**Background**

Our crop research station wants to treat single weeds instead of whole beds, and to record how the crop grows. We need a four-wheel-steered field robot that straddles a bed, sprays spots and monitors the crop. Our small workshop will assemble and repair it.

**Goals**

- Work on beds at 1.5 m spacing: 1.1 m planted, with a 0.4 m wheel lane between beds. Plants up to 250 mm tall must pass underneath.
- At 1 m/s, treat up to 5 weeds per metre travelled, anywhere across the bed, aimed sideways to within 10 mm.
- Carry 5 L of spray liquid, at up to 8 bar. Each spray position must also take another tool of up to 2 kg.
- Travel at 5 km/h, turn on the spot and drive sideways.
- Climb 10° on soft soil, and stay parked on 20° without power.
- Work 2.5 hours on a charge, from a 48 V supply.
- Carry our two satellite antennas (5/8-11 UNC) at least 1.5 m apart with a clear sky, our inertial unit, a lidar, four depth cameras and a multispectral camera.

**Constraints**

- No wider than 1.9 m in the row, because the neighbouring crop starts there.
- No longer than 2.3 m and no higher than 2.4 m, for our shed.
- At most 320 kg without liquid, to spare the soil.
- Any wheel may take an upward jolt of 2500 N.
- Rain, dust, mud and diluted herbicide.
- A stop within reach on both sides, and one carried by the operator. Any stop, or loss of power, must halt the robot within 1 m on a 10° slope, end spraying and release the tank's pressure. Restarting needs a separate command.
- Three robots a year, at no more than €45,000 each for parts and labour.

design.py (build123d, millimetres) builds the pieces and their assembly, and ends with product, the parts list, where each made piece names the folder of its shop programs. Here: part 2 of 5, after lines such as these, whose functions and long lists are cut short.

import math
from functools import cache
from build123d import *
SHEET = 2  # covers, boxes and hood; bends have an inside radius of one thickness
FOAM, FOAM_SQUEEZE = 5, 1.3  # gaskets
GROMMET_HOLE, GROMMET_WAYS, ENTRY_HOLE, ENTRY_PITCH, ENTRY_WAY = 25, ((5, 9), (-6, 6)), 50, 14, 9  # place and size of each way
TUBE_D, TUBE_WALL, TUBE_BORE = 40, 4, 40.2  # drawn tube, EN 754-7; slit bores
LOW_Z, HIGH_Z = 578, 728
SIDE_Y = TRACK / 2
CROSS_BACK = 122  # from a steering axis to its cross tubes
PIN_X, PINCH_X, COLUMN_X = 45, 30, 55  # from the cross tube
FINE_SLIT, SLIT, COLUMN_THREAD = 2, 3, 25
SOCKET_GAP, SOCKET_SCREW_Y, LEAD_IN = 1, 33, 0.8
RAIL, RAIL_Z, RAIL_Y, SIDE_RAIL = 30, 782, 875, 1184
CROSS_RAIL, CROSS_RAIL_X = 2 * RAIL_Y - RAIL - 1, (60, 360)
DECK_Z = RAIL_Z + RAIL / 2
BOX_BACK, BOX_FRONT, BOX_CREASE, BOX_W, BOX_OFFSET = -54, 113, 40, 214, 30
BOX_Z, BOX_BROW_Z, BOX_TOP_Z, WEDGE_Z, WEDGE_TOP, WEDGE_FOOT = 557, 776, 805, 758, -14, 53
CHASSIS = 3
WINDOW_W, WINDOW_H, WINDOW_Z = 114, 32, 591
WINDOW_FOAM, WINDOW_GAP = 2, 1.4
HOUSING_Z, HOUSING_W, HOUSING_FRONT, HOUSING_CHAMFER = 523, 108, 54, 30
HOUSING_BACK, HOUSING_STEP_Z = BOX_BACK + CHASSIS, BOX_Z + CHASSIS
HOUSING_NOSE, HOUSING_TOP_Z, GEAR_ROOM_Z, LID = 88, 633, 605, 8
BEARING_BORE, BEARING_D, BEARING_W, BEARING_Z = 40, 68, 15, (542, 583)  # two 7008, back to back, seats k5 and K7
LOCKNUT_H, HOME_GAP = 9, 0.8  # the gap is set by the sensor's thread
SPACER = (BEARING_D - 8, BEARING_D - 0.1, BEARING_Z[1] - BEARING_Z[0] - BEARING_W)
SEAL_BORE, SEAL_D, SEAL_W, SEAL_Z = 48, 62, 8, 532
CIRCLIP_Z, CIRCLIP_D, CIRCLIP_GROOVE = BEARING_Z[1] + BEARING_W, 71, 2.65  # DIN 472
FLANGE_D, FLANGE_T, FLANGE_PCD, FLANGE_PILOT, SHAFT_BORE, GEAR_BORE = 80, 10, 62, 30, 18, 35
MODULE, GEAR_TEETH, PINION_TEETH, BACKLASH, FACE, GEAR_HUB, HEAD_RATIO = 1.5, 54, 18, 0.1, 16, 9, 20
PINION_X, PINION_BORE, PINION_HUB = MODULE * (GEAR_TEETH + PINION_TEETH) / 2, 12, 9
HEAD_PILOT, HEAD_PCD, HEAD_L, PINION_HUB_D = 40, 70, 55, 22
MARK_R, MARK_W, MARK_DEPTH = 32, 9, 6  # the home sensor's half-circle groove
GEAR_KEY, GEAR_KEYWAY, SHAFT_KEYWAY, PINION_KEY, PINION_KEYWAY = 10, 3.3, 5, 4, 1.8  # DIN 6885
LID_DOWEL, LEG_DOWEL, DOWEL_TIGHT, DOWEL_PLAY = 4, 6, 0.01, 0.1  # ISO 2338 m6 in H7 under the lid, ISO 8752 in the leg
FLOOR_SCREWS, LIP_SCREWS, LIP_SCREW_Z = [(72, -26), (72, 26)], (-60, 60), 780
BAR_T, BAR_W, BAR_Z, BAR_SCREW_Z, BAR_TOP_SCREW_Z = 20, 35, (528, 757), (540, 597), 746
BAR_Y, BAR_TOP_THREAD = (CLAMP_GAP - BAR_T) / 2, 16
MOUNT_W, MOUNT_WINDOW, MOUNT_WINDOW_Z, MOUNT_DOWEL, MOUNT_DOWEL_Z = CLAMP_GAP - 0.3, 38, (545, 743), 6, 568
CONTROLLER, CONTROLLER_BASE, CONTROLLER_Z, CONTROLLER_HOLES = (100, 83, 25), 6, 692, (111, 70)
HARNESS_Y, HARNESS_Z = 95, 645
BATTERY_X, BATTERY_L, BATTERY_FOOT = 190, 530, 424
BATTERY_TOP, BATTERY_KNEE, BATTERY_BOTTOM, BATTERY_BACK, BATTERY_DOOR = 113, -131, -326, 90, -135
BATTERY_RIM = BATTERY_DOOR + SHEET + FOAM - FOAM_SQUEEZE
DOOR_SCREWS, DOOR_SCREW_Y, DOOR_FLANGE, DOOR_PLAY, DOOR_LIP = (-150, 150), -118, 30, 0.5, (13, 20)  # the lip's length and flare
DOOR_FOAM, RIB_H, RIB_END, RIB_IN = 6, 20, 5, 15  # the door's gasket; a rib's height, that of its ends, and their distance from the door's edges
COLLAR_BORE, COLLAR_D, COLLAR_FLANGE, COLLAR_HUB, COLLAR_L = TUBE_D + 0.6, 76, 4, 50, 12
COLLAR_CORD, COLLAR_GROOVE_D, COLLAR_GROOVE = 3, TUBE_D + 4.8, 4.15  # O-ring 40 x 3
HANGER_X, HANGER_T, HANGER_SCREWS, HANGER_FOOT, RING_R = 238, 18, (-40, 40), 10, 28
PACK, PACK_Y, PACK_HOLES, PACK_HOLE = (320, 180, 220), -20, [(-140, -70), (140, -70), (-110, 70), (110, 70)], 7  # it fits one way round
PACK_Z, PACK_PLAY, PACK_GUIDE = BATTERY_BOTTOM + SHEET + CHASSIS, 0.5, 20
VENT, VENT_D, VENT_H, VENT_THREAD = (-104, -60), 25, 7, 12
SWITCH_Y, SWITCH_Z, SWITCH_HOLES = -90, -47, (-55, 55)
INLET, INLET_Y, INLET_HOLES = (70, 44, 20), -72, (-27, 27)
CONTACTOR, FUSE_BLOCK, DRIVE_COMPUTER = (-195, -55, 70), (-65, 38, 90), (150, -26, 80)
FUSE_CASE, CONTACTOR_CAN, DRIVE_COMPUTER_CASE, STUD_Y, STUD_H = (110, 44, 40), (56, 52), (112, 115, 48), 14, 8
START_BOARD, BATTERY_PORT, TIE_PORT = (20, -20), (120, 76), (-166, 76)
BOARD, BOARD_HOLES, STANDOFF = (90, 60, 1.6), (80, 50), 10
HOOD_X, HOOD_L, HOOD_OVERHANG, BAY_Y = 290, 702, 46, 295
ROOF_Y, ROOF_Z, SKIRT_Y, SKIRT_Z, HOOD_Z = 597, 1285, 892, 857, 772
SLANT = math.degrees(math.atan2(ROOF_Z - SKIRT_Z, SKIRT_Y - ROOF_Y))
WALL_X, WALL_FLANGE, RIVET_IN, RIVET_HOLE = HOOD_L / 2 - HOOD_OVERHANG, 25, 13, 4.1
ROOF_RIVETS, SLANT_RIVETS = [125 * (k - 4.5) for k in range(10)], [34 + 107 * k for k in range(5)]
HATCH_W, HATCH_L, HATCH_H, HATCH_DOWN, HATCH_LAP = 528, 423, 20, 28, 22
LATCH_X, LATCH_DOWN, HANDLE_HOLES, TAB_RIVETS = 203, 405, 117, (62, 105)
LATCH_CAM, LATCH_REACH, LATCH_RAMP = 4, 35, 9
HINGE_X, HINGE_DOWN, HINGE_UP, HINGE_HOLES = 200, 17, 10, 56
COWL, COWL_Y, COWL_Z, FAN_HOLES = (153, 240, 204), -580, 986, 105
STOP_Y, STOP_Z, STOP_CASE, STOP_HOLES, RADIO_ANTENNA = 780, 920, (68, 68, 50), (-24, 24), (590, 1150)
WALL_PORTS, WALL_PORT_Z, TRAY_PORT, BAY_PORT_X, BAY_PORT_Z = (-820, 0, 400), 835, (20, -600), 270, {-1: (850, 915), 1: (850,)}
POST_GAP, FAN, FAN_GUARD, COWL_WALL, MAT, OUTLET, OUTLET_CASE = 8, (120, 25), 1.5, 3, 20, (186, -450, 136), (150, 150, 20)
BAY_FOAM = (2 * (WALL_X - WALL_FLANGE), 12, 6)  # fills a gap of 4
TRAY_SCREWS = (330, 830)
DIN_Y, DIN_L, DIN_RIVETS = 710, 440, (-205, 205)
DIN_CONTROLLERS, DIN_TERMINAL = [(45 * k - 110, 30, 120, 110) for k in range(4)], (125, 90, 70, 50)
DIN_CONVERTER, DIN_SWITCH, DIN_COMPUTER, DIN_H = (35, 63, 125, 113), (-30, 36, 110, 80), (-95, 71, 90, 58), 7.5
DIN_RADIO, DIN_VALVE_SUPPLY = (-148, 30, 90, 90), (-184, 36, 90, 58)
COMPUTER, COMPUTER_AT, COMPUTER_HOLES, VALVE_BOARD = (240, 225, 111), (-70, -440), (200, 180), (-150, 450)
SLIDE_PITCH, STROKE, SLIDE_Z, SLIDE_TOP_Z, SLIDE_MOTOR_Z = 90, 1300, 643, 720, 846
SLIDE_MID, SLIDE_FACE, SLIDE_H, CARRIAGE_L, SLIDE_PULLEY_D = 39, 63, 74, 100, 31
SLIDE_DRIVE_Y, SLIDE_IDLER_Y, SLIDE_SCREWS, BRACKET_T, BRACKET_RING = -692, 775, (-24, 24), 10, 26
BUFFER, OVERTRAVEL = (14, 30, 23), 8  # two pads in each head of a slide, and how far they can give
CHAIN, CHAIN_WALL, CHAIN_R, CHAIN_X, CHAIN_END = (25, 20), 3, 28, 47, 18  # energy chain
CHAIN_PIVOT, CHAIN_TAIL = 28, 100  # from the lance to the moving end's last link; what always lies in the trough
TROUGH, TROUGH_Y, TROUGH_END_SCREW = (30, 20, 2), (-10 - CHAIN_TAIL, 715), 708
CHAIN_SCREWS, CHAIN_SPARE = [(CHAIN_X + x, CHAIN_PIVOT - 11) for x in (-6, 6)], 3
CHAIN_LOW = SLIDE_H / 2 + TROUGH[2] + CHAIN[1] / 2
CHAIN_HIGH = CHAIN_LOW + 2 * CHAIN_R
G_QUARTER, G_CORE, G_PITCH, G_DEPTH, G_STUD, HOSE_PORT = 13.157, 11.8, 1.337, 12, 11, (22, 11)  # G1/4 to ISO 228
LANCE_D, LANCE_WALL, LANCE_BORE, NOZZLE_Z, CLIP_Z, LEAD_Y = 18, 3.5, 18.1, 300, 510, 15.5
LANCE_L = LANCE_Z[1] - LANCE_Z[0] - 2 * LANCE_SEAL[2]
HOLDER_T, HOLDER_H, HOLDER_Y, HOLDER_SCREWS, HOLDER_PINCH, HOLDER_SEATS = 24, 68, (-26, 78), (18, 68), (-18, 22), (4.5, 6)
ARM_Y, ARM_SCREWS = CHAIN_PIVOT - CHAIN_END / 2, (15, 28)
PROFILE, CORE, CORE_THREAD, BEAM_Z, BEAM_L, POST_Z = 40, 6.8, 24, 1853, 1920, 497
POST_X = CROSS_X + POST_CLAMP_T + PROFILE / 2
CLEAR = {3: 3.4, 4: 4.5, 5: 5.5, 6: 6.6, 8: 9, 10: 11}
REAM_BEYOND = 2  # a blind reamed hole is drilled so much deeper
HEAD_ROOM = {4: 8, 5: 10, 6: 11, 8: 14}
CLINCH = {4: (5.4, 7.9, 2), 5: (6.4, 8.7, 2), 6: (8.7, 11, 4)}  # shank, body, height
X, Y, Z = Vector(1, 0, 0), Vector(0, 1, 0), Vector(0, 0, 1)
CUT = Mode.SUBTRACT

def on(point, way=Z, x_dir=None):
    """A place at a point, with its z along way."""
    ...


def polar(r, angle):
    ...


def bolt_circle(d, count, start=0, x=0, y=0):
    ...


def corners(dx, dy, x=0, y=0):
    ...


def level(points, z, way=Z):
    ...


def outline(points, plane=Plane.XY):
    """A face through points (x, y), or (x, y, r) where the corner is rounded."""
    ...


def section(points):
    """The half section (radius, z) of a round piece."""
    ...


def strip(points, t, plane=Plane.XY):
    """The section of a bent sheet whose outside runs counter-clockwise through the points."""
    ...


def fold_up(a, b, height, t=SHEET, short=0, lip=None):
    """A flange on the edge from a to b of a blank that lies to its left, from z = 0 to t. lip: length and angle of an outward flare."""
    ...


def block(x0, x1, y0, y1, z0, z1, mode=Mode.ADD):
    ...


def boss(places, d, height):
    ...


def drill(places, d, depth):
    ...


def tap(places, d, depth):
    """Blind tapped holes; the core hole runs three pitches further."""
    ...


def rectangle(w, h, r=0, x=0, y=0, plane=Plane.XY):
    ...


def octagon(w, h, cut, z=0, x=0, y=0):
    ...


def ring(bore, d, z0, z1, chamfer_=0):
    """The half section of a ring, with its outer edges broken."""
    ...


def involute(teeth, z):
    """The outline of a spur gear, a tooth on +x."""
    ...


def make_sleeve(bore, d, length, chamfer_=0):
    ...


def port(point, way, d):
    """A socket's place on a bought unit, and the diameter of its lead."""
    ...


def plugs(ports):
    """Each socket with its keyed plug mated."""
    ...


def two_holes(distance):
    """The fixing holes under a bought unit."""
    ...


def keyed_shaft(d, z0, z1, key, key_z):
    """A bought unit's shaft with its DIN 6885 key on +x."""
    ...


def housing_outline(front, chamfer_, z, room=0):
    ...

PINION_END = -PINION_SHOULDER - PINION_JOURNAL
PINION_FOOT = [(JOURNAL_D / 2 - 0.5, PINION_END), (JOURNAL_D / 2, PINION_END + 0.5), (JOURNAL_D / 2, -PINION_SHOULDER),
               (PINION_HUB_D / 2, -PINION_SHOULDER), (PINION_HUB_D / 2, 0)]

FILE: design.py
def make_steering_pinion():
    """Its journal runs in a bearing in the housing, which takes three quarters of the mesh force."""
    top = FACE + PINION_HUB
    with BuildPart() as pinion:
        extrude(involute(PINION_TEETH, 0), amount=FACE)
        boss([Pos(0, 0, FACE)], PINION_HUB_D, PINION_HUB)
        revolve(section([(0, PINION_END), *PINION_FOOT, (0, 0)]), Axis.Z)
        drill([Pos(0, 0, top)], PINION_BORE, top - PINION_END)
        block(0, PINION_BORE / 2 + PINION_KEYWAY, -PINION_KEY / 2, PINION_KEY / 2, PINION_END, top, CUT)
        drill([on((-PINION_HUB_D / 2, 0, FACE + PINION_HUB / 2), -X)], 4, 6)
    return pinion.part


def make_cup_spacer():
    return make_sleeve(*SPACER, 0.5)


def make_lip_seal():
    a, b = SEAL_BORE / 2, SEAL_D / 2
    with BuildPart() as seal:
        revolve(section([(a + 1, 0), (b, 0), (b, SEAL_W), (b - 1.5, SEAL_W), (b - 1.5, 2), (a + 2.5, 2), (a + 2.5, 7), (a + 1, 7), (a - 0.2, 5.5), (a + 1, 3)]), Axis.Z)
    return seal.part


def make_circlip():
    with BuildPart() as clip:
        revolve(ring(BEARING_D - 8, CIRCLIP_D, 0, 2.5), Axis.Z)
        block(0, CIRCLIP_D, -7, 7, 0, 2.5, CUT)
    return clip.part


def make_locknut():
    with BuildPart() as nut:
        revolve(section([(GEAR_BORE / 2, 0), (22, 0), (26, 2.5), (26, LOCKNUT_H), (GEAR_BORE / 2, LOCKNUT_H)]), Axis.Z)
        with PolarLocations(26, 4):
            Box(4, 5, 2 * LOCKNUT_H, mode=CUT)
        drill([on((*polar(26, 45), 5.5), (1, 1, 0), Z)], 3, 3)  # socket of its locking screw
    return nut.part


def make_gearhead():
    with BuildPart() as head:
        extrude(octagon(62, 62, 3), amount=LID)
        boss([Pos()], 60, HEAD_L)
        boss([on((0, 0, 0), -Z)], HEAD_PILOT - 0.04, 3)
        drill(level(bolt_circle(HEAD_PCD, 4, 45), LID), CLEAR[5], LID)
        drill([on((0, 0, -3), -Z)], PINION_BORE + 0.2, 20)
        drill([Pos(0, 0, 36)], 46, 24)
    return head.part


def make_gearhead_output():
    with BuildPart() as output:
        keyed_shaft(PINION_BORE, -34, 14, PINION_KEY, (-32, -12))
        revolve(ring(0, 45, 12.1, 35.9), Axis.Z)
    return output.part


STEERING_MOTOR_PORTS = {"lead": port((36, 0, 20), X, 7)}
# Both motor channels, both supply sockets, both CAN sockets and both inputs are alike, so one controller suits either hand
CONTROLLER_PORTS = {(name, s): port((s * y, z, high), way, d) for s in (-1, 1) for name, y, z, high, way, d in (
    ("motor", 42, CONTROLLER[1] / 2, 11, Y, 9), ("power", 38, 24, CONTROLLER[2], Z, 9), ("CAN", 38, 0, CONTROLLER[2], Z, 6), ("input", MARK_R, -22, CONTROLLER[2], Z, 3))}


def make_steering_motor():
    with BuildPart() as motor:
        revolve(ring(0, 57, 0, 66, 1), Axis.Z)
        revolve(ring(0, 44, 66, 80, 2), Axis.Z)  # encoder
        block(24, 36, -8, 8, 12, 28)
        plugs(STEERING_MOTOR_PORTS)
    return motor.part


def make_corner_controller():
    with BuildPart() as controller:
        extrude(rectangle(CONTROLLER_HOLES[0] + 12, CONTROLLER[1], 3), amount=CONTROLLER_BASE)
        extrude(rectangle(*CONTROLLER[:2], 3), amount=CONTROLLER[2])
        drill(level(corners(*CONTROLLER_HOLES), CONTROLLER_BASE), CLEAR[4], CONTROLLER_BASE)
        plugs(CONTROLLER_PORTS)
    return controller.part


def make_steering_back(hand):
    """The red back wall with its two wedges. hand: the side, in y, on which the leg's cover lies."""
    mid, w, wall = hand * BOX_OFFSET, BOX_W / 2, HOUSING_BACK
    up = lambda z: z - BOX_Z
    holes = lambda points: [on((wall, y, up(z)), X) for y, z in points]
    with BuildPart() as back:
        extrude(strip([(WEDGE_FOOT, mid + w), (BOX_BACK, mid + w), (BOX_BACK, mid - w), (WEDGE_FOOT, mid - w)], CHASSIS), amount=up(WEDGE_Z))
        extrude(outline([(WEDGE_FOOT, 0), (WEDGE_FOOT, up(WEDGE_Z)), (WEDGE_TOP, up(WEDGE_Z))], Plane.XZ), amount=BOX_W, both=True, mode=CUT)
        block(BOX_BACK, wall, mid - w + 9, mid + w - 9, 0, up(BOX_TOP_Z) - 6)
        block(BOX_BACK, wall, -HOUSING_W / 2, HOUSING_W / 2, up(HOUSING_Z), 0)
        drill(holes([(s * BAR_Y, z) for s in (-1, 1) for z in BAR_SCREW_Z]), CLEAR[8], CHASSIS)
        drill(holes([(s * BAR_Y, BAR_TOP_SCREW_Z) for s in (-1, 1)]), CLEAR[6], CHASSIS)
        drill(holes([(s * BAR_Y, MOUNT_DOWEL_Z) for s in (-1, 1)]), CLEAR[MOUNT_DOWEL], CHASSIS)
        drill(holes(corners(*CONTROLLER_HOLES, y=CONTROLLER_Z)), CLINCH[4][0], CHASSIS)
        drill(holes([(mid + y, LIP_SCREW_Z) for y in LIP_SCREWS]), CLINCH[4][0], CHASSIS)
        drill(holes([(hand * HARNESS_Y, HARNESS_Z)]), GROMMET_HOLE, CHASSIS)
    return back.part


def make_steering_floor(hand):
    """Its front flange shows red through the cover's window."""
    mid, w, front = hand * BOX_OFFSET, BOX_W / 2 - CHASSIS - 0.5, BOX_FRONT - SHEET - WINDOW_GAP
    edge = front - 2 * CHASSIS
    with BuildPart() as floor:
        extrude(outline([(HOUSING_BACK + 0.5, mid - w, 3), (edge, mid - w), (edge, mid + w), (HOUSING_BACK + 0.5, mid + w, 3)]), amount=CHASSIS)
        fold_up((edge, mid - w), (edge, mid + w), WINDOW_Z + WINDOW_H - BOX_Z, CHASSIS)
        extrude(housing_outline(HOUSING_FRONT, HOUSING_CHAMFER, 0, 0.5), amount=CHASSIS, mode=CUT)
        drill(level(FLOOR_SCREWS, CHASSIS), CLEAR[5], CHASSIS)
    return floor.part


def make_window_gasket():
    """On the floor's flange, round the cover's window"""
    with BuildPart() as gasket:
        extrude(rectangle(WINDOW_W + 20, WINDOW_H + 20, 6), amount=WINDOW_FOAM)
        extrude(rectangle(WINDOW_W + 2, WINDOW_H + 2, 3), amount=WINDOW_FOAM, mode=CUT)
    return gasket.part


COVER_LINE = [(BOX_FRONT, 0), (BOX_FRONT, BOX_BROW_Z - BOX_Z), (BOX_CREASE, BOX_TOP_Z - BOX_Z), (BOX_BACK - SHEET, BOX_TOP_Z - BOX_Z), (BOX_BACK - SHEET, WEDGE_Z + 0.5 - BOX_Z)]


def make_steering_cover():
    with BuildPart() as cover:
        extrude(strip(COVER_LINE, SHEET, Plane.XZ), amount=BOX_W / 2 - SHEET, both=True)
        extrude(rectangle(WINDOW_W, WINDOW_H, 2, y=WINDOW_Z - BOX_Z, plane=Plane.YZ.offset(BOX_FRONT)), amount=-SHEET, mode=CUT)
        drill([on((BOX_BACK, y, LIP_SCREW_Z - BOX_Z), X) for y in LIP_SCREWS], CLEAR[4], SHEET)
    return cover.part


def make_steering_cheek():
    with BuildPart() as cheek:
        bends = [(*p, 2 * SHEET) for p in COVER_LINE[1:-1]]
        extrude(outline([COVER_LINE[0], *bends, COVER_LINE[-1], (WEDGE_TOP + 0.5, COVER_LINE[-1][1]), (WEDGE_FOOT + 0.7, 0)]), amount=SHEET)
    return cheek.part


def make_mount_frame():
    """Doweled to the steering housing and milled to slide into the clamps' forks. x = 0 lies on the box's back; z from the lower tube."""
    (z0, z1), (low, high) = ([z - LOW_Z for z in span] for span in (BAR_Z, MOUNT_WINDOW_Z))
    front = lambda *heights: [on((0, s * BAR_Y, z - LOW_Z), X) for s in (-1, 1) for z in heights]
    with BuildPart() as frame:
        block(-BAR_W, 0, -MOUNT_W / 2, MOUNT_W / 2, z0, z1)
        chamfer(frame.faces().sort_by(Axis.X)[0].edges(), LEAD_IN)
        extrude(rectangle(MOUNT_WINDOW, high - low, MOUNT_WINDOW / 2, y=(low + high) / 2, plane=Plane.YZ), amount=-BAR_W, mode=CUT)
        drill(front(*BAR_SCREW_Z), CLEAR[8], BAR_W)
        tap(front(BAR_TOP_SCREW_Z), 6, BAR_TOP_THREAD)
        drill(front(MOUNT_DOWEL_Z), MOUNT_DOWEL + DOWEL_PLAY, 12)
        drill(front(MOUNT_DOWEL_Z), MOUNT_DOWEL + DOWEL_PLAY - 0.2, 12 + REAM_BEYOND)
        drill([on((PIN_X - CROSS_BACK - BOX_BACK, MOUNT_W / 2, z - LOW_Z), Y) for z in (LOW_Z, HIGH_Z)], 10, MOUNT_W)
    return frame.part


# ======================================================================== Battery boxes
def battery_line(top, inset=0):
    """The box as seen from the side, from its top rear corner round to the front one."""
    lean = math.atan2((BATTERY_L - BATTERY_FOOT) / 2, BATTERY_KNEE - BATTERY_BOTTOM)
    half = [(BATTERY_FOOT / 2 - inset * math.tan(math.pi / 4 - lean / 2), BATTERY_BOTTOM + inset),
            (BATTERY_L / 2 - inset, BATTERY_KNEE + inset * math.tan(lean / 2)), (BATTERY_L / 2 - inset, top)]
    return [(-x, z) for x, z in half[::-1]] + half


PACK_SCREWS = level([(x, y + PACK_Y) for x, y in PACK_HOLES], BATTERY_BOTTOM, -Z)


def make_battery_shell(main):
    ends = lambda y, z: [on((s * BATTERY_L / 2, y, z), s * X) for s in (-1, 1)]
    with BuildPart() as shell:
        extrude(strip(battery_line(BATTERY_TOP - SHEET), SHEET, Plane.XZ.offset(SHEET - BATTERY_BACK)), amount=BATTERY_BACK - SHEET - BATTERY_RIM)
        drill(ends(0, 0), TUBE_D + 2, SHEET)
        drill(ends(-HARNESS_Y, HARNESS_Z - LOW_Z), GROMMET_HOLE, SHEET)
        drill(PACK_SCREWS, PACK_HOLE, SHEET)
        drill(level([(x, DOOR_SCREW_Y) for x in DOOR_SCREWS], BATTERY_BOTTOM, -Z), CLINCH[5][0], SHEET)
        if main:
            drill([ends(SWITCH_Y, SWITCH_Z + z)[0] for z in SWITCH_HOLES], CLEAR[5], SHEET)
            drill(ends(SWITCH_Y, SWITCH_Z)[:1], 32, SHEET)
        else:
            drill([ends(INLET_Y, SWITCH_Z + z)[1] for z in INLET_HOLES], CLEAR[5], SHEET)
            drill(ends(INLET_Y, SWITCH_Z)[1:], 18, SHEET)
    return shell.part


def back_units(main):
    return [FUSE_BLOCK, CONTACTOR, DRIVE_COMPUTER][:3 if main else 1]


def back_ports(main):
    return [BATTERY_PORT, TIE_PORT] if main else [(-TIE_PORT[0], TIE_PORT[1])]


def back_screws(main):
    return [(x, z + s * distance / 2) for x, z, distance in back_units(main) for s in (-1, 1)]


def make_battery_back(main):
    line = battery_line(BATTERY_TOP - SHEET)
    with BuildPart() as back:
        extrude(outline([line[0], *((*p, 2 * SHEET) for p in line[1:-1]), line[-1]]), amount=SHEET)
        drill(level(back_screws(main), SHEET), CLEAR[5], SHEET)
        drill(level(back_ports(main), SHEET), ENTRY_HOLE, SHEET)
        if main:
            drill(level(corners(*BOARD_HOLES, *START_BOARD), SHEET), 4.2, SHEET)
    return back.part


HANGER_HOLES, HANGER_PINCH = [(s * HANGER_X, y) for s in (-1, 1) for y in HANGER_SCREWS], on((12, 32, 0), X)


def make_battery_top():
    with BuildPart() as top:
        block(-BATTERY_L / 2, BATTERY_L / 2, BATTERY_RIM, BATTERY_BACK, 0, SHEET)
        drill(level(HANGER_HOLES, SHEET), CLINCH[6][0], SHEET)
        drill(level([(x, DOOR_SCREW_Y) for x in DOOR_SCREWS], SHEET), CLINCH[5][0], SHEET)
        drill(level([VENT], SHEET), VENT_THREAD + 0.2, SHEET)
    return top.part


def make_vent():
    with BuildPart() as vent:
        revolve(ring(0, VENT_D, 0, VENT_H, 1), Axis.Z)
        boss([on((0, 0, 0), -Z)], VENT_THREAD, 10)
    return vent.part


def make_battery_door():
    """Its flared flanges reach over the box's top and bottom."""
    line = battery_line(BATTERY_TOP + DOOR_PLAY - SHEET)
    line[2:4] = [(x, z + SHEET - DOOR_PLAY) for x, z in line[2:4]]
    with BuildPart() as door:
        extrude(outline(line), amount=SHEET)
        fold_up(line[2], line[3], DOOR_FLANGE, lip=DOOR_LIP)
        fold_up(line[-1], line[0], DOOR_FLANGE, lip=DOOR_LIP)
        for z, s in ((BATTERY_TOP, 1), (BATTERY_BOTTOM, -1)):
            drill([on((x, z + s * (DOOR_PLAY + SHEET), DOOR_SCREW_Y - BATTERY_DOOR), s * Y) for x in DOOR_SCREWS], CLEAR[5], SHEET)
    return door.part


RIB_FOOT, RIB_HEAD = map(Vector, battery_line(BATTERY_TOP - RIB_IN, RIB_IN)[3::2])
RIB_MIDDLE, RIB_L, RIB_LEAN = (RIB_FOOT + RIB_HEAD) / 2, round((RIB_HEAD - RIB_FOOT).length), (RIB_HEAD - RIB_FOOT).get_angle(Y)


def make_door_rib():
    """Stands on edge inside the door, from corner to corner, and holds the door's side down on the gasket"""
    half = [(RIB_L / 2, 0), (RIB_L / 2, RIB_END), (RIB_L / 2 - RIB_H + RIB_END, RIB_H)]
    with BuildPart() as rib:
        extrude(outline(half + [(-x, y) for x, y in half[::-1]]), amount=CHASSIS)
    return rib.part


def make_door_gasket():
    with BuildPart() as gasket:
        extrude(outline(battery_line(BATTERY_TOP - 0.5, 0.5)), amount=DOOR_FOAM)
        extrude(outline(battery_line(BATTERY_TOP - 10, 10)), amount=DOOR_FOAM, mode=CUT)
    return gasket.part


def make_collar():
    r, hub = COLLAR_BORE / 2, COLLAR_HUB / 2
    with BuildPart() as collar:
        revolve(section([(r, 0), (COLLAR_D / 2, 0), (COLLAR_D / 2, COLLAR_FLANGE), (hub, COLLAR_FLANGE), (hub, COLLAR_L - 0.5), (hub - 0.5, COLLAR_L),
                         (r + 0.5, COLLAR_L), (r, COLLAR_L - 0.5)]), Axis.Z)
        drill([Pos(0, 0, (COLLAR_L + COLLAR_GROOVE) / 2)], COLLAR_GROOVE_D, COLLAR_GROOVE)
    return collar.part


def make_collar_seal():
    with BuildPart() as seal:
        Torus((TUBE_D + COLLAR_CORD) / 2, COLLAR_CORD / 2)
    return seal.part


def make_hanger():
    """A slit ring on the upper tube, with a foot on the box."""
    foot = BATTERY_TOP + LOW_Z - HIGH_Z
    half = [(50, foot), (50, foot + HANGER_FOOT), (RING_R, foot + HANGER_FOOT, 5), (RING_R, 22, 11), (12, 22, 5), (12, 38, 2)]
    with BuildPart() as hanger:
        extrude(outline(half + [(-x, y, *r) for x, y, *r in half[::-1]]), amount=HANGER_T / 2, both=True)
        drill([Pos(0, 0, HANGER_T / 2)], TUBE_BORE, HANGER_T)
        block(-SLIT / 2, SLIT / 2, 0, 38, -HANGER_T, HANGER_T, CUT)
        drill([HANGER_PINCH], CLEAR[5], 12)
        drill([HANGER_PINCH], 5, 24)
        drill([on((x, foot, 0), -Y) for x in HANGER_SCREWS], CLEAR[6], HANGER_FOOT)
    return hanger.part


def make_pack_tray():
    """Lifts the pack over the door's nuts, guides its sides and stops its back"""
    a, b = PACK[0] / 2 + PACK_PLAY - CHASSIS, PACK[1] / 2 - CHASSIS
    line = [(a, -b), (a, b), (-a, b), (-a, -b)]
    with BuildPart() as tray:
        extrude(outline(line), amount=CHASSIS)
        for k in range(3):
            fold_up(line[k], line[k + 1], PACK_GUIDE, CHASSIS, 10)
        drill(level(PACK_HOLES, CHASSIS), PACK_HOLE, CHASSIS)
    return tray.part


PACK_PORTS = {"plus": port((-130, -40, PACK[2] + 9), -X, 8), "minus": port((-100, -20, PACK[2] + 9), Y, 8), "charge": port((-70, INLET_Y - PACK_Y, PACK[2] + 9), X, 7)}
# A unit on the back wall stands with its x upward and its y toward the box's -x
FUSE_PORTS = {**{(name, s): port((x, s * 11, FUSE_CASE[2]), Z, d) for s in (-1, 1) for name, x, d in (("power", 20, 9), ("CAN", 38, 6))},
              **{(k, s): port((47 - 16 * k, s * FUSE_CASE[1] / 2, 32), s * Y, 8) for s in (-1, 1) for k in range(3)},
              "computer": port((-19, -FUSE_CASE[1] / 2, 32), -Y, 4), "board": port((-38, -FUSE_CASE[1] / 2, 32), -Y, 4), "logic": port((-18, FUSE_CASE[1] / 2, 32), Y, 5),
              "bus": port((-FUSE_CASE[0] / 2, 10, 32), -X, 10), "minus": port((-FUSE_CASE[0] / 2, -10, 32), -X, 8)}
DRIVE_COMPUTER_PORTS = {"CAN": port((45, DRIVE_COMPUTER_CASE[1] / 2, 32), Y, 4), "board": port((-14, DRIVE_COMPUTER_CASE[1] / 2, 32), Y, 5),
                        "Ethernet": port((DRIVE_COMPUTER_CASE[0] / 2, 23, 32), X, 5)}
CONTACTOR_PORTS, INLET_PORTS = {"coil": port((0, -CONTACTOR_CAN[0] / 2, 36), -Y, 4)}, {"lead": port((0, 0, 0), -Z, 7)}


def make_battery_pack():
    length, width, high = PACK
    with BuildPart() as pack:
        extrude(rectangle(length, width, 8), amount=high)
        fillet(pack.edges().group_by(Axis.Z)[0], 4)
        block(-130, -70, -62, -20, high, high + 18)
        plugs(PACK_PORTS)
        block(-60, 60, -width / 2, 14 - width / 2, high - 65, high - 35, CUT)  # grip
        block(-60, 60, 8 - width / 2, 32 - width / 2, high - 65, high - 15, CUT)
        drill(level(PACK_HOLES, 0, -Z), 6, 12)
    return pack.part


def unit_case(size, distance, ports=None):
    """A bought unit's plain case, with two tapped holes underneath."""
    extrude(rectangle(*size[:2], 4), amount=size[2])
    drill(two_holes(distance), 5, 10)
    plugs(ports or {})


def make_unit(size, distance, ports=None):
    with BuildPart() as unit:
        unit_case(size, distance, ports)
    return unit.part


def make_charging_inlet():
    with BuildPart() as inlet:
        unit_case(INLET, 2 * INLET_HOLES[1], INLET_PORTS)
        revolve(ring(0, 38, INLET[2], INLET[2] + 18, 1), Axis.Z)  # screw cap
    return inlet.part


def make_contactor():
    with BuildPart() as contactor:
        extrude(rectangle(84, 30, 8), amount=10)
        boss([Pos()], *CONTACTOR_CAN)
        boss(level([(0, -STUD_Y), (0, STUD_Y)], CONTACTOR_CAN[1]), 14, STUD_H)  # studs under insulating boots
        drill(two_holes(CONTACTOR[2]), 5, 10)
        plugs(CONTACTOR_PORTS)
    return contactor.part


def make_main_switch():
    """z points away from the box; the handle faces the robot's middle."""
    with BuildPart() as switch:
        extrude(rectangle(164, 74, 5), amount=58)
        boss([on((-40, 37, 29), Y)], 36, 8)
        block(-58, -22, 45, 58, 24, 34)
        drill(two_holes(2 * SWITCH_HOLES[1]), 5, 10)
    return switch.part


def make_board():
    with BuildPart() as board:
        extrude(rectangle(*BOARD[:2]), amount=BOARD[2])
        drill(level(corners(*BOARD_HOLES), BOARD[2]), 3.2, BOARD[2])
    return board.part


# ======================================================================== Hood
def hood_line(inset=0):
    """Skirt, knee and roof edge on the +y side."""
    return [(SKIRT_Y - inset, HOOD_Z), (SKIRT_Y - inset, SKIRT_Z - inset * math.tan(math.radians(90 - SLANT) / 2)),
            (ROOF_Y - inset * math.tan(math.radians(SLANT) / 2), ROOF_Z - inset)]


SLANTS = [Rot(0, 0, turn) * Pos(0, -ROOF_Y, ROOF_Z) * Rot(SLANT, 0, 0) for turn in (0, 180)]  # right, left; y runs up the slope
RIVET_X = WALL_X - RIVET_IN
HOOD_RIVETS = [*level([(-RIVET_X, y) for y in ROOF_RIVETS], ROOF_Z), *level([(RIVET_X, y) for y in ROOF_RIVETS if abs(y) > BAY_Y], ROOF_Z),
               *(slant * Pos(s * RIVET_X, -down) for slant in SLANTS for s in (-1, 1) for down in SLANT_RIVETS)]
HINGE_SCREWS = [(s * HINGE_X + u * HINGE_HOLES / 2, -HINGE_DOWN) for s in (-1, 1) for u in (-1, 1)]
STOP_BUTTONS = [(-STOP_Y, STOP_Z), (STOP_Y, STOP_Z)]  # at the hood's flanks, standing 38 past its edge
HATCH_MID = -HATCH_DOWN - HATCH_L / 2
WALL_PLANE = on((-WALL_X, 0, 0), X)  # the rear wall; the front walls stand turned about the hood's middle


def hatch_opening(plane=Plane.XY):
    return rectangle(HATCH_W - 2 * HATCH_LAP, HATCH_L - 2 * HATCH_LAP, 10, y=HATCH_MID, plane=plane)


def make_hood():
    with BuildPart() as hood:
        extrude(strip(hood_line() + [(-y, z) for y, z in hood_line()[::-1]], SHEET, Plane.YZ), amount=HOOD_L / 2, both=True)
        extrude([hatch_opening(Plane(slant)) for slant in SLANTS], amount=-SHEET, mode=CUT)
        block(POST_X - HOOD_X - PROFILE / 2 - 2, HOOD_L, -PROFILE / 2 - 2, PROFILE / 2 + POST_GAP, ROOF_Z - SHEET, ROOF_Z, CUT)
        drill(HOOD_RIVETS, RIVET_HOLE, SHEET)
        drill([slant * Pos(*p) for slant in SLANTS for p in HINGE_SCREWS], CLEAR[4], SHEET)
    return hood.part


def wall_rivets(side):
    """The hood's rivets as the rear wall (side 0) or a front wall sees them. The walls are drilled through the hood's holes, once welded."""
    seen = (Rot(0, 0, 180 * side) * WALL_PLANE).inverse()
    return [at for at in (seen * rivet for rivet in HOOD_RIVETS) if at.position.Z < WALL_FLANGE and side * at.position.X <= 0]


def hood_wall(line, flanged, side):
    """A wall with flanges on the numbered edges. The hood is set on them in a bead of sealant, which also fills their corners."""
    extrude(outline(line), amount=SHEET)
    for k in flanged:
        fold_up(line[k], line[k + 1], WALL_FLANGE, short=3)
    drill(wall_rivets(side), RIVET_HOLE, 2 * SHEET)


def make_rear_wall():
    (edge, _), knee, roof = hood_line(3 * SHEET)
    notch = RAIL_Y - RAIL / 2 - 2
    half = [(notch, HOOD_Z), (notch, DECK_Z), (edge, DECK_Z), knee, roof]
    with BuildPart() as wall:
        hood_wall(half + [(-y, z) for y, z in half[::-1]], (2, 3, 4, 5, 6), 0)
        grille = [rectangle(2 * round(math.sqrt(58**2 - z**2)), 6, 3, COWL_Y, COWL_Z + z) for z in range(-54, 55, 9)]
        extrude(grille, amount=SHEET, mode=CUT)
        drill(level(corners(FAN_HOLES, FAN_HOLES, COWL_Y, COWL_Z), SHEET), CLEAR[4], SHEET)
        drill(level(STOP_BUTTONS, SHEET), 16, SHEET)
        drill(level([(y + u, z) for y, z in STOP_BUTTONS for u in STOP_HOLES], SHEET), CLEAR[5], SHEET)
        drill(level([RADIO_ANTENNA], SHEET), VENT_THREAD + 0.2, SHEET)
        drill(level([(y, WALL_PORT_Z) for y in WALL_PORTS], SHEET), ENTRY_HOLE, SHEET)
    return wall.part


def make_front_wall(side):
    foot, knee, roof = hood_line(3 * SHEET)
    half = [(BAY_Y, HOOD_Z), foot, (foot[0], DECK_Z), knee, roof, (BAY_Y, roof[1])]
    line, flanged = (half, (2, 3, 4)) if side < 0 else ([(-y, z) for y, z in half[::-1]], (0, 1, 2))
    with BuildPart() as wall:
        hood_wall(line, flanged, side)
    return wall.part


def tray_screws(side):
    return [(x - HOOD_X, side * y) for x in CROSS_RAIL_X for y in TRAY_SCREWS]


def unit_screws(unit):
    x, y, distance = unit
    return [(x - distance / 2, y), (x + distance / 2, y)]


def outlet_slots(x=0, y=0):
    """The air outlet"""
    return [rectangle(8, 120, 4, x + 14 * k, y) for k in range(-4, 5)]


def make_outlet_filter():
    with BuildPart() as outlet:
        unit_case(OUTLET_CASE, OUTLET[2])
        extrude(outlet_slots(), amount=OUTLET_CASE[2], mode=CUT)
    return outlet.part


def make_bay_gasket():
    """Between a tray's edge and the hood."""
    with BuildPart() as gasket:
        extrude(rectangle(*BAY_FOAM[:2]), amount=BAY_FOAM[2])
    return gasket.part


def make_tray(side):
    """Floor and inner wall of one bay; z = 0 lies on the rails."""
    line = [(BAY_Y, ROOF_Z - 3 * SHEET - DECK_Z), (BAY_Y, 0), (SKIRT_Y - 3 * SHEET, 0)]
    with BuildPart() as tray:
        extrude(strip([(side * y, z) for y, z in line][::side], SHEET, Plane.YZ), amount=WALL_X - SHEET, both=True)
        drill(level(tray_screws(side), SHEET), CLEAR[6], SHEET)
        drill(level([(x, side * DIN_Y) for x in DIN_RIVETS], SHEET), RIVET_HOLE, SHEET)
        drill([on((BAY_PORT_X, side * BAY_Y, z - DECK_Z), -side * Y) for z in BAY_PORT_Z[side]], ENTRY_HOLE, SHEET)
        if side < 0:
            drill(level([TRAY_PORT], SHEET), ENTRY_HOLE, SHEET)
            extrude(outlet_slots(*OUTLET[:2]), amount=SHEET, mode=CUT)
            drill(level(unit_screws(OUTLET), SHEET), CLEAR[5], SHEET)
            drill(level(corners(*COMPUTER_HOLES, *COMPUTER_AT), SHEET), CLEAR[5], SHEET)
        else:
            drill(level(corners(*BOARD_HOLES, *VALVE_BOARD), SHEET), 4.2, SHEET)
    return tray.part


HATCH_RIM = HATCH_H - FOAM + FOAM_SQUEEZE
HATCH_LINE = [(HATCH_DOWN, HATCH_RIM), (HATCH_DOWN, 0), (HATCH_DOWN + HATCH_L, 0), (HATCH_DOWN + HATCH_L, HATCH_RIM)]


def make_hatch_side():
    """Welded to the hatch, so that its corners are shut."""
    with BuildPart() as side:
        extrude(outline([HATCH_LINE[0], *((*p, 2 * SHEET) for p in HATCH_LINE[1:3]), HATCH_LINE[3]]), amount=SHEET)
    return side.part


def make_hatch():
    """z = 0 is its outer face and z points into the hood; y runs down the slope."""
    with BuildPart() as hatch:
        extrude(strip(HATCH_LINE, SHEET, Plane.YZ), amount=HATCH_W / 2 - SHEET, both=True)
        drill(level([(s * LATCH_X, LATCH_DOWN) for s in (-1, 1)], SHEET), 16.2, SHEET)
        drill(level([(s * HANDLE_HOLES / 2, LATCH_DOWN) for s in (-1, 1)], SHEET), CLEAR[6], SHEET)
        drill(level([(0, down) for down in TAB_RIVETS], SHEET), RIVET_HOLE, SHEET)
        drill([on((s * HINGE_X + u, HATCH_DOWN, HATCH_H - HINGE_UP + 1), -Y) for s in (-1, 1) for u in (-10, 10)], CLEAR[4], SHEET)
    return hatch.part


def make_hatch_gasket():
    with BuildPart() as gasket:
        extrude(rectangle(HATCH_W + 4, HATCH_L + 4, 4, y=HATCH_MID), amount=FOAM)
        extrude(rectangle(HATCH_W - 16, HATCH_L - 16, 4, y=HATCH_MID), amount=FOAM, mode=CUT)
    return gasket.part


def make_earth_tab():
    """Takes the hatch's earth strap."""
    top, bottom = TAB_RIVETS[0] - 9, TAB_RIVETS[1] + 13
    with BuildPart() as tab:
        extrude(outline([(-10, top, 3), (10, top, 3), (10, bottom), (-10, bottom)]), amount=SHEET)
        fold_up((10, bottom), (-10, bottom), 22)
        drill(level([(0, down) for down in TAB_RIVETS], SHEET), RIVET_HOLE, SHEET)
        drill([on((0, bottom + 2 * SHEET, 15), Y)], CLEAR[4], SHEET)
    return tab.part


HINGE_FOOT_HOLES = level([(-HINGE_HOLES / 2, 0), (HINGE_HOLES / 2, 0)], -HINGE_UP, -Z)
HINGE_LEAF_HOLES = [on((x, HINGE_DOWN - HATCH_DOWN, -1), -Y) for x in (-10, 10)]


def make_hinge_foot():
    """About the hinge's axis, which runs along x."""
    with BuildPart() as foot:
        for x in (18, -36):
            extrude(outline([(-5.5, -HINGE_UP), (5.5, -HINGE_UP), (5.5, 5.5, 5.5), (-5.5, 5.5, 5.5)], Plane.YZ.offset(x)), amount=18)
        boss([on((-20, 0, 0), X)], 6, 40)
        drill(HINGE_FOOT_HOLES, 4, 7)
    return foot.part


def make_hinge_leaf():
    reach = HINGE_DOWN - HATCH_DOWN
    with BuildPart() as leaf:
        extrude(outline([(reach, -4.5), (5.5, -4.5, 4.5), (5.5, 5.5, 5.5), (reach, 5.5)], Plane.YZ), amount=17.9, both=True)
        drill([on((20, 0, 0), X)], 6.06, 40)
        drill(HINGE_LEAF_HOLES, 4, 7)
    return leaf.part


def make_latch_body():
    with BuildPart() as body:
        revolve(section([(5.05, 0.2 - HATCH_H - SHEET), (8, 0.2 - HATCH_H - SHEET), (8, 0), (15, 0), (13, 5), (5.05, 5)]), Axis.Z)
    return body.part


def make_latch_knob():
    with BuildPart() as knob:
        revolve(section([(0, -HATCH_H - SHEET), (5, -HATCH_H - SHEET), (5, 5.1), (10, 5.1), (9, 22), (0, 22)]), Axis.Z)
        extrude(outline([(-22, 8, 4), (22, 8, 4), (22, 20, 6), (-22, 20, 6)], Plane.XZ), amount=4, both=True)
        block(-3.5, 3.5, -3.5, 3.5, -HATCH_H - SHEET - LATCH_CAM, 0)
    return knob.part


def make_latch_cam():
    """Ramps on its tip and both flanks draw the hatch in."""
    drop = 2 * FOAM_SQUEEZE
    with BuildPart() as cam:
        extrude(rectangle(20, LATCH_REACH + 9, 2, y=(9 - LATCH_REACH) / 2), amount=-LATCH_CAM)
        block(-3.5, 3.5, -3.5, 3.5, -LATCH_CAM, 0, CUT)
        extrude([outline([(s * 2, 0), (s * 10, -drop), (s * 10, 0)], Plane.XZ.offset(12)) for s in (-1, 1)], amount=LATCH_REACH, mode=CUT)
        extrude(outline([(LATCH_RAMP - LATCH_REACH, 0), (-LATCH_REACH, 0), (-LATCH_REACH, -drop)], Plane.YZ), amount=10, both=True, mode=CUT)
    return cam.part

def make_handle():
    a = HANDLE_HOLES / 2
    with BuildPart() as handle:
        extrude(outline([(a + 9, 0), (a + 9, 40, 18), (-a - 9, 40, 18), (-a - 9, 0), (9 - a, 0), (9 - a, 28, 8), (a - 9, 28, 8), (a - 9, 0)], Plane.XZ), amount=9, both=True)
        drill(two_holes(HANDLE_HOLES), 6, 12)
    return handle.part


def cowl_plan(inset, z):
    deep, w, r = COWL[0] - inset, COWL[1] / 2 - inset, 24 - inset
    back = 0 if inset == 0 else 9 + inset
    return outline([(back, -w), (deep, -w, r), (deep, w, r), (back, w)], Plane.XY.offset(z))


def make_fan_cowl():
    """Open below, where the filter mat is pushed in against two ribs. x runs backward from the hood's wall."""
    w, h = COWL[1] / 2, COWL[2] / 2
    with BuildPart() as cowl:
        extrude(cowl_plan(0, -h), amount=2 * h)
        extrude(cowl_plan(COWL_WALL, -h), amount=2 * h - COWL_WALL, mode=CUT)
        for s in (-1, 1):
            block((COWL[0] - COWL_WALL) / 2, (COWL[0] + COWL_WALL) / 2, s * (w - 20), s * w, MAT - h, h)
        extrude(outline(bolt_circle(136, 4), Plane.YZ), amount=12, mode=CUT)
        drill([on((0, y, z), -X) for y, z in corners(FAN_HOLES, FAN_HOLES)], 3.3, 12)
    return cowl.part


def make_filter_mat():
    """Cut a little larger all round than the cowl's mouth"""
    with BuildPart() as mat:
        extrude(cowl_plan(COWL_WALL - 0.4, -COWL[2] / 2), amount=MAT)
    return mat.part


def make_fan():
    size, depth = FAN
    with BuildPart() as fan:
        extrude(rectangle(size, size, 6), amount=depth)
        drill([Pos(0, 0, depth)], size - 6, depth)
        boss([Pos()], 44, 23)
        with PolarLocations(39, 7):
            with Locations(Pos(0, 0, 12) * Rot(35, 0, 0)):
                Box(38, 26, 1.5)
        drill(level(corners(FAN_HOLES, FAN_HOLES), depth), CLEAR[4], depth)
    return fan.part


def make_fan_guard():
    with BuildPart() as guard:
        extrude(rectangle(FAN[0], FAN[0], 6), amount=FAN_GUARD)
        for d in range(44, FAN[0], 14):
            revolve(ring(d - 10, d, 0, FAN_GUARD), Axis.Z, mode=CUT)
        for length, width in ((FAN[0], 3), (3, FAN[0])):
            extrude(rectangle(length, width), amount=FAN_GUARD)
        drill(level(corners(FAN_HOLES, FAN_HOLES), FAN_GUARD), CLEAR[4], FAN_GUARD)
    return guard.part


def make_stop_button():
    with BuildPart() as button:
        revolve(section([(0, -14), (11, -14), (11, 0), (15, 0), (15, 12), (10, 12), (10, 20), (20, 22), (20, 32, 6), (0, 34)]), Axis.Z)
    return button.part


STOP_PORTS = {"lead": port((0, 0, 0), -Z, 6)}


def make_contact_block():
    with BuildPart() as contacts:
        unit_case(STOP_CASE, 2 * STOP_HOLES[1], STOP_PORTS)
        drill([Pos(0, 0, STOP_CASE[2])], 22, 14)
    return contacts.part


def make_radio_antenna():
    with BuildPart() as antenna:
        revolve(section([(0, -14), (VENT_THREAD / 2, -14), (VENT_THREAD / 2, 0), (22, 0), (20, 22, 8), (0, 22)]), Axis.Z)
    return antenna.part


def make_din_rail():
    """EN 60715, 35 x 7.5."""
    half = [(13.5, 0), (13.5, 6.5), (17.5, 6.5), (17.5, 7.5), (12.5, 7.5), (12.5, 1)]
    with BuildPart() as rail:
        extrude(outline(half + [(-y, z) for y, z in half[::-1]], Plane.YZ), amount=DIN_L / 2, both=True)
        drill(level([(x, 0) for x in DIN_RIVETS], 1), RIVET_HOLE, 1)
    return rail.part


def din_ports(unit, supply, side, **others):
    """The supply plug on top, and others (x, z, lead) on the end toward side."""
    _, _, length, high = unit
    return {"supply": port((0, 0, DIN_H + high), Z, supply), **{name: port((x, side * length / 2, z), side * Y, d) for name, (x, z, d) in others.items()}}


SLIDE_CONTROLLER_PORTS, CONVERTER_PORTS = din_ports(DIN_CONTROLLERS[0], 5, -1, motor=(0, 36, 7)), din_ports(DIN_CONVERTER, 7, -1)
SWITCH_PORTS, RADIO_PORTS = din_ports(DIN_SWITCH, 4, -1, spray=(-9, 36, 5), vision=(9, 51, 5)), din_ports(DIN_RADIO, 6, -1, antenna=(0, 80, 3))
SPRAY_COMPUTER_PORTS, VALVE_SUPPLY_PORTS = din_ports(DIN_COMPUTER, 4, -1, switch=(20, 36, 5), board=(-20, 36, 5)), din_ports(DIN_VALVE_SUPPLY, 4, -1, board=(7, 36, 4))
VISION_PORTS = {name: port((COMPUTER[0] / 2, y, z), X, d) for name, y, z, d in (
    ("boom", 95, 39, 4), ("spectral", 95, 63, 5), ("Ethernet", -95, 51, 5), ("supply", -100, 23, 6),
    ("front", 55, 81, 4), ("beam", 73, 81, 4), ("lidar", 1, 81, 6), ("inertial", 19, 81, 5), ("rear", 37, 81, 4))}
VISION_PORTS["drive"] = port((TRAY_PORT[0] + ENTRY_PITCH / 2 - COMPUTER_AT[0], -COMPUTER[1] / 2, 28), -Y, 5)


def make_din_unit(unit, ports=None):
    """A bought unit whose two claws snap under the rail's lips; z = 0 is the rail's foot."""
    _, width, length, high = unit
    with BuildPart() as case:
        extrude(rectangle(width, length, 2, plane=Plane.XY.offset(DIN_H)), amount=high)
        for s in (-1, 1):
            extrude(outline([(s * y, z) for y, z in ((17.6, 7.5), (17.6, 6.45), (16.9, 6.45), (17.9, 3), (19.2, 3), (19.2, 7.5))], Plane.YZ), amount=8, both=True)
        plugs(ports or {})
    return case.part


def make_vision_computer():
    length, width, high = COMPUTER
    with BuildPart() as computer:
        extrude(rectangle(length, width, 4), amount=high)
        extrude([rectangle(length, 7, y=12 * k, plane=Plane.XY.offset(high)) for k in range(-8, 9)], amount=-18, mode=CUT)
        drill(level(corners(*COMPUTER_HOLES), 0, -Z), 5, 10)
        plugs(VISION_PORTS)
    return computer.part


# ======================================================================== Spray slides
SLIDE_ENDS = (-STROKE / 2, STROKE / 2 + CARRIAGE_L)
GUIDES = [(24, -20), (24, 20)]  # x, z of the two round guide bars
SLIDE_HOLES = {s: [on((SLIDE_FACE, s * -SLIDE_DRIVE_Y, z), X) for z in SLIDE_SCREWS] for s in (-1, 1)}
HEAD_FACE = 2 * SLIDE_MID - SLIDE_FACE
BUFFERS = {s: [Pos(HEAD_FACE + BUFFER[0] / 2, y + s * BUFFER[1] / 2, z * (SLIDE_H - BUFFER[2]) / 2) for z in (-1, 1)] for s, y in zip((-1, 1), SLIDE_ENDS)}
BRACKET_PINCH = on((-33.5, -12, (BRACKET_RING - BRACKET_T) / 2), -Y)
CARRIAGE_HOLES = [on((HOLDER_T / 2, y, 0), -X) for y in HOLDER_SCREWS]
FIXED_END = Pos(0, -CHAIN_TAIL, CHAIN_LOW - CHAIN[1] / 2)
TROUGH_HOLES = level([*((x, y - CHAIN_TAIL) for x, y in CHAIN_SCREWS), (CHAIN_X, TROUGH_END_SCREW)], SLIDE_H / 2)
ARM_HOLES = [on((-HOLDER_T / 2, ARM_Y, z), -X) for z in ARM_SCREWS]
SLIDE_MOTOR_SOCKET, CHAIN_FLOOR, ARM_TOP = (0, -36, 42), 2, CHAIN_HIGH - CHAIN[1] / 2


def make_slide_rail():
    y0, y1 = SLIDE_ENDS
    with BuildPart() as rail:
        block(30, SLIDE_FACE, y0, y1, -SLIDE_H / 2, SLIDE_H / 2)
        block(33, SLIDE_FACE - 3, y0, y1, -16, 16, CUT)
        for x, z in GUIDES:
            boss([on((x, y0, z), Y)], 10, y1 - y0)
            block(x, 30, y0, y1, z - 2, z + 2)
            block(33, SLIDE_FACE - 13, y0, y1, math.copysign(19, z), math.copysign(28, z), CUT)
        drill(SLIDE_HOLES[1], 6, 12)
        drill(TROUGH_HOLES, 4, 8)
    return rail.part


def slide_end(y0, y1, axis, top):
    """A head with the room for its pulley, open toward the rail. Its buffers stand out of a recess, into which the carriage can run."""
    side, mouth = math.copysign(1, axis), min(y0, y1, key=abs)
    block(HEAD_FACE, SLIDE_FACE, y0, y1, -SLIDE_H / 2, top)
    block(SLIDE_MID - 19, SLIDE_MID + 19, axis + side * 19, mouth, -11, 11, CUT)
    drill([Pos(SLIDE_MID, axis, top)], 10.1, top + 24)
    block(HEAD_FACE, HEAD_FACE + BUFFER[0], mouth, mouth + side * OVERTRAVEL, -SLIDE_H / 2, min(top, SLIDE_H / 2 + 1), CUT)
    with Locations(*BUFFERS[side]):
        Box(*BUFFER, mode=CUT)


def make_slide_head():
    with BuildPart() as head:
        slide_end(SLIDE_DRIVE_Y - 30, SLIDE_ENDS[0], SLIDE_DRIVE_Y, SLIDE_TOP_Z - SLIDE_Z)
        drill(SLIDE_HOLES[-1], 6, 12)
    return head.part


def make_slide_idler():
    with BuildPart() as idler:
        slide_end(SLIDE_ENDS[1], SLIDE_IDLER_Y + 25, SLIDE_IDLER_Y, SLIDE_H / 2)
    return idler.part


def make_slide_buffer():
    """Polyurethane of 92 Shore A, bonded into its head"""
    with BuildPart() as buffer:
        Box(*BUFFER)
    return buffer.part


def make_slide_pulley():
    with BuildPart() as pulley:
        revolve(ring(0, SLIDE_PULLEY_D, -10.9, 10.9), Axis.Z)
        drill(level(bolt_circle(SLIDE_PULLEY_D - 0.4, 20), 9), 2.4, 18)
        revolve(ring(0, 10, -24, SLIDE_H / 2), Axis.Z)
    return pulley.part


def make_slide_motor():
    high = SLIDE_MOTOR_Z - SLIDE_TOP_Z
    with BuildPart() as motor:
        extrude(rectangle(48, 60, 4), amount=20)
        extrude(octagon(62, 62, 13, 20), amount=high - 20)
        chamfer(motor.edges().group_by(Axis.Z)[-1], 2)
        boss([on(SLIDE_MOTOR_SOCKET, Y)], 20, 8)  # keyed socket
    return motor.part


def make_slide_carriage():
    with BuildPart() as carriage:
        block(HOLDER_T / 2, 27, 0, CARRIAGE_L, -SLIDE_H / 2, SLIDE_H / 2)
        drill([on((x, CARRIAGE_L, z), Y) for x, z in GUIDES], 10.2, CARRIAGE_L)
        block(SLIDE_MID - SLIDE_PULLEY_D / 2 - 1.8, SLIDE_MID - SLIDE_PULLEY_D / 2 + 0.1, 0, CARRIAGE_L, -8.2, 8.2, CUT)
        drill(CARRIAGE_HOLES, 5, 8.5)
    return carriage.part


def make_slide_bracket():
    """A slit ring on the lower tube; x points to the robot's middle."""
    reach, up = SIDE_Y + SLIDE_DRIVE_Y, SLIDE_Z - LOW_Z
    with BuildPart() as bracket:
        extrude(outline([(-40, -12, 2), (-24, -12, 4.5), (-24, -26, 9.5), (14, -26, 26), (reach + 11, up - 34, 10), (reach + 11, up + 34, 10), (reach - 11, up + 34, 10),
                         (reach - 11, up - 6, 12), (14, 26, 16), (-24, 26, 9.5), (-24, 12, 4.5), (-40, 12, 2)], Plane.XY.offset(-BRACKET_T / 2)),
                amount=BRACKET_RING)
        extrude(outline([(0, 26), (26, 26, 26), (26, -40), (2 * reach, -40), (2 * reach, 2 * up), (0, 2 * up)], Plane.XY.offset(BRACKET_T / 2)), amount=BRACKET_RING, mode=CUT)
        drill([on((0, 0, -BRACKET_T / 2), -Z)], TUBE_BORE, BRACKET_RING)
        block(-40, 0, -SLIT / 2, SLIT / 2, -BRACKET_RING, BRACKET_RING, CUT)
        drill([BRACKET_PINCH], CLEAR[5], 12)
        drill([BRACKET_PINCH], 5, 24)
        drill(level([(reach, up + z) for z in SLIDE_SCREWS], BRACKET_T / 2), CLEAR[6], BRACKET_T)
    return bracket.part


def make_lance_holder():
    t, (y, z) = HOLDER_T / 2, HOLDER_PINCH
    pinch = lambda x: [on((x, y, s * z), -X) for s in (-1, 1)]
    mounts = [on((-t, y, 0), -X) for y in HOLDER_SCREWS]
    with BuildPart() as holder:
        block(-t, t, *HOLDER_Y, -HOLDER_H / 2, HOLDER_H / 2)
        drill([Pos(0, 0, HOLDER_H / 2)], LANCE_BORE, HOLDER_H)
        block(-FINE_SLIT / 2, FINE_SLIT / 2, HOLDER_Y[0], 0, -HOLDER_H, HOLDER_H, CUT)
        drill(pinch(-t), HEAD_ROOM[4], HOLDER_SEATS[0])
        drill(pinch(-t), CLEAR[4], t)
        drill(pinch(0), 4, t)
        drill(mounts, HEAD_ROOM[5], HOLDER_SEATS[1])
        drill(mounts, CLEAR[5], HOLDER_T)
        tap(ARM_HOLES, 4, 10)
    return holder.part


def make_trough():
    """A channel on the rail, in which the energy chain lies"""
    (w, h, wall), foot = TROUGH, SLIDE_H / 2
    with BuildPart() as trough:
        block(CHAIN_X - w / 2, CHAIN_X + w / 2, *TROUGH_Y, foot, foot + h)
        block(CHAIN_X - w / 2 + wall, CHAIN_X + w / 2 - wall, *TROUGH_Y, foot + wall, foot + h, CUT)
        drill([at * Pos(0, 0, wall) for at in TROUGH_HOLES], CLEAR[4], wall)
    return trough.part


def make_chain_arm():
    """Carries the chain's moving end from the lance holder over the rail"""
    back = -HOLDER_T / 2 - CHASSIS
    line = [(CHAIN_X + CHAIN[0] / 2, ARM_TOP), (back, ARM_TOP), (back, ARM_SCREWS[0] - 7)]
    with BuildPart() as arm:
        extrude(strip(line, CHASSIS, Plane.XZ.offset(-ARM_Y)), amount=CHAIN_END / 2, both=True)
        drill([at * Pos(0, 0, CHASSIS) for at in ARM_HOLES], CLEAR[4], CHASSIS)
        drill(level(CHAIN_SCREWS, ARM_TOP), CLINCH[4][0], CHASSIS)
    return arm.part


def make_chain_end():
    """An end bracket, to whose cheeks hose and lead are tied; z = 0 is its underside."""
    (w, h), y = CHAIN, CHAIN_PIVOT
    with BuildPart() as end:
        block(CHAIN_X - w / 2, CHAIN_X + w / 2, y - CHAIN_END, y, 0, CHAIN_FLOOR)
        for s in (-1, 1):
            block(CHAIN_X + s * (w / 2 - CHAIN_WALL), CHAIN_X + s * w / 2, y - 6, y, 0, h)
        drill(level(CHAIN_SCREWS, CHAIN_FLOOR), CLEAR[4], CHAIN_FLOOR)
    return end.part


def make_chain_bend():
    """The links that stand in the chain's bend, about its middle, and those before it in the trough."""
    w, h = CHAIN
    with BuildPart() as bend:
        for inset, mode in ((0, Mode.ADD), (CHAIN_WALL, CUT)):
            r, a = CHAIN_R + h / 2 - inset, CHAIN_R - h / 2 + inset
            side = [(-CHAIN_TAIL, -r), (r, -r, r), (r, r, r), (0, r), (0, a), (a, a, a), (a, -a, a), (-CHAIN_TAIL, -a)]
            extrude(outline(side, Plane.YZ.offset(CHAIN_X)), amount=w / 2 - inset, both=True, mode=mode)
    return bend.part


def make_lead_clip():
    """Springs onto the lance and holds the valve's lead."""
    with BuildPart() as clip:
        boss([Pos()], LANCE_D + 3, 10)
        block(-3, 3, 0, LEAD_Y + 3, 0, 10)
        drill([Pos(0, 0, 10)], LANCE_D - 0.05, 10)
        drill([Pos(0, LEAD_Y, 10)], 3.5, 10)
        block(-6, 6, -LANCE_D, 0, 0, 10, CUT)
    return clip.part


def make_lance():
    """G1/4 in both ends."""
    with BuildPart() as lance:
        revolve(ring(LANCE_D - 2 * LANCE_WALL, LANCE_D, 0, LANCE_L), Axis.Z)
        ends = [Pos(0, 0, LANCE_L), on((0, 0, 0), -Z)]
        drill(ends, G_QUARTER, G_DEPTH)
        drill(ends, G_CORE, G_DEPTH + 4)
    return lance.part
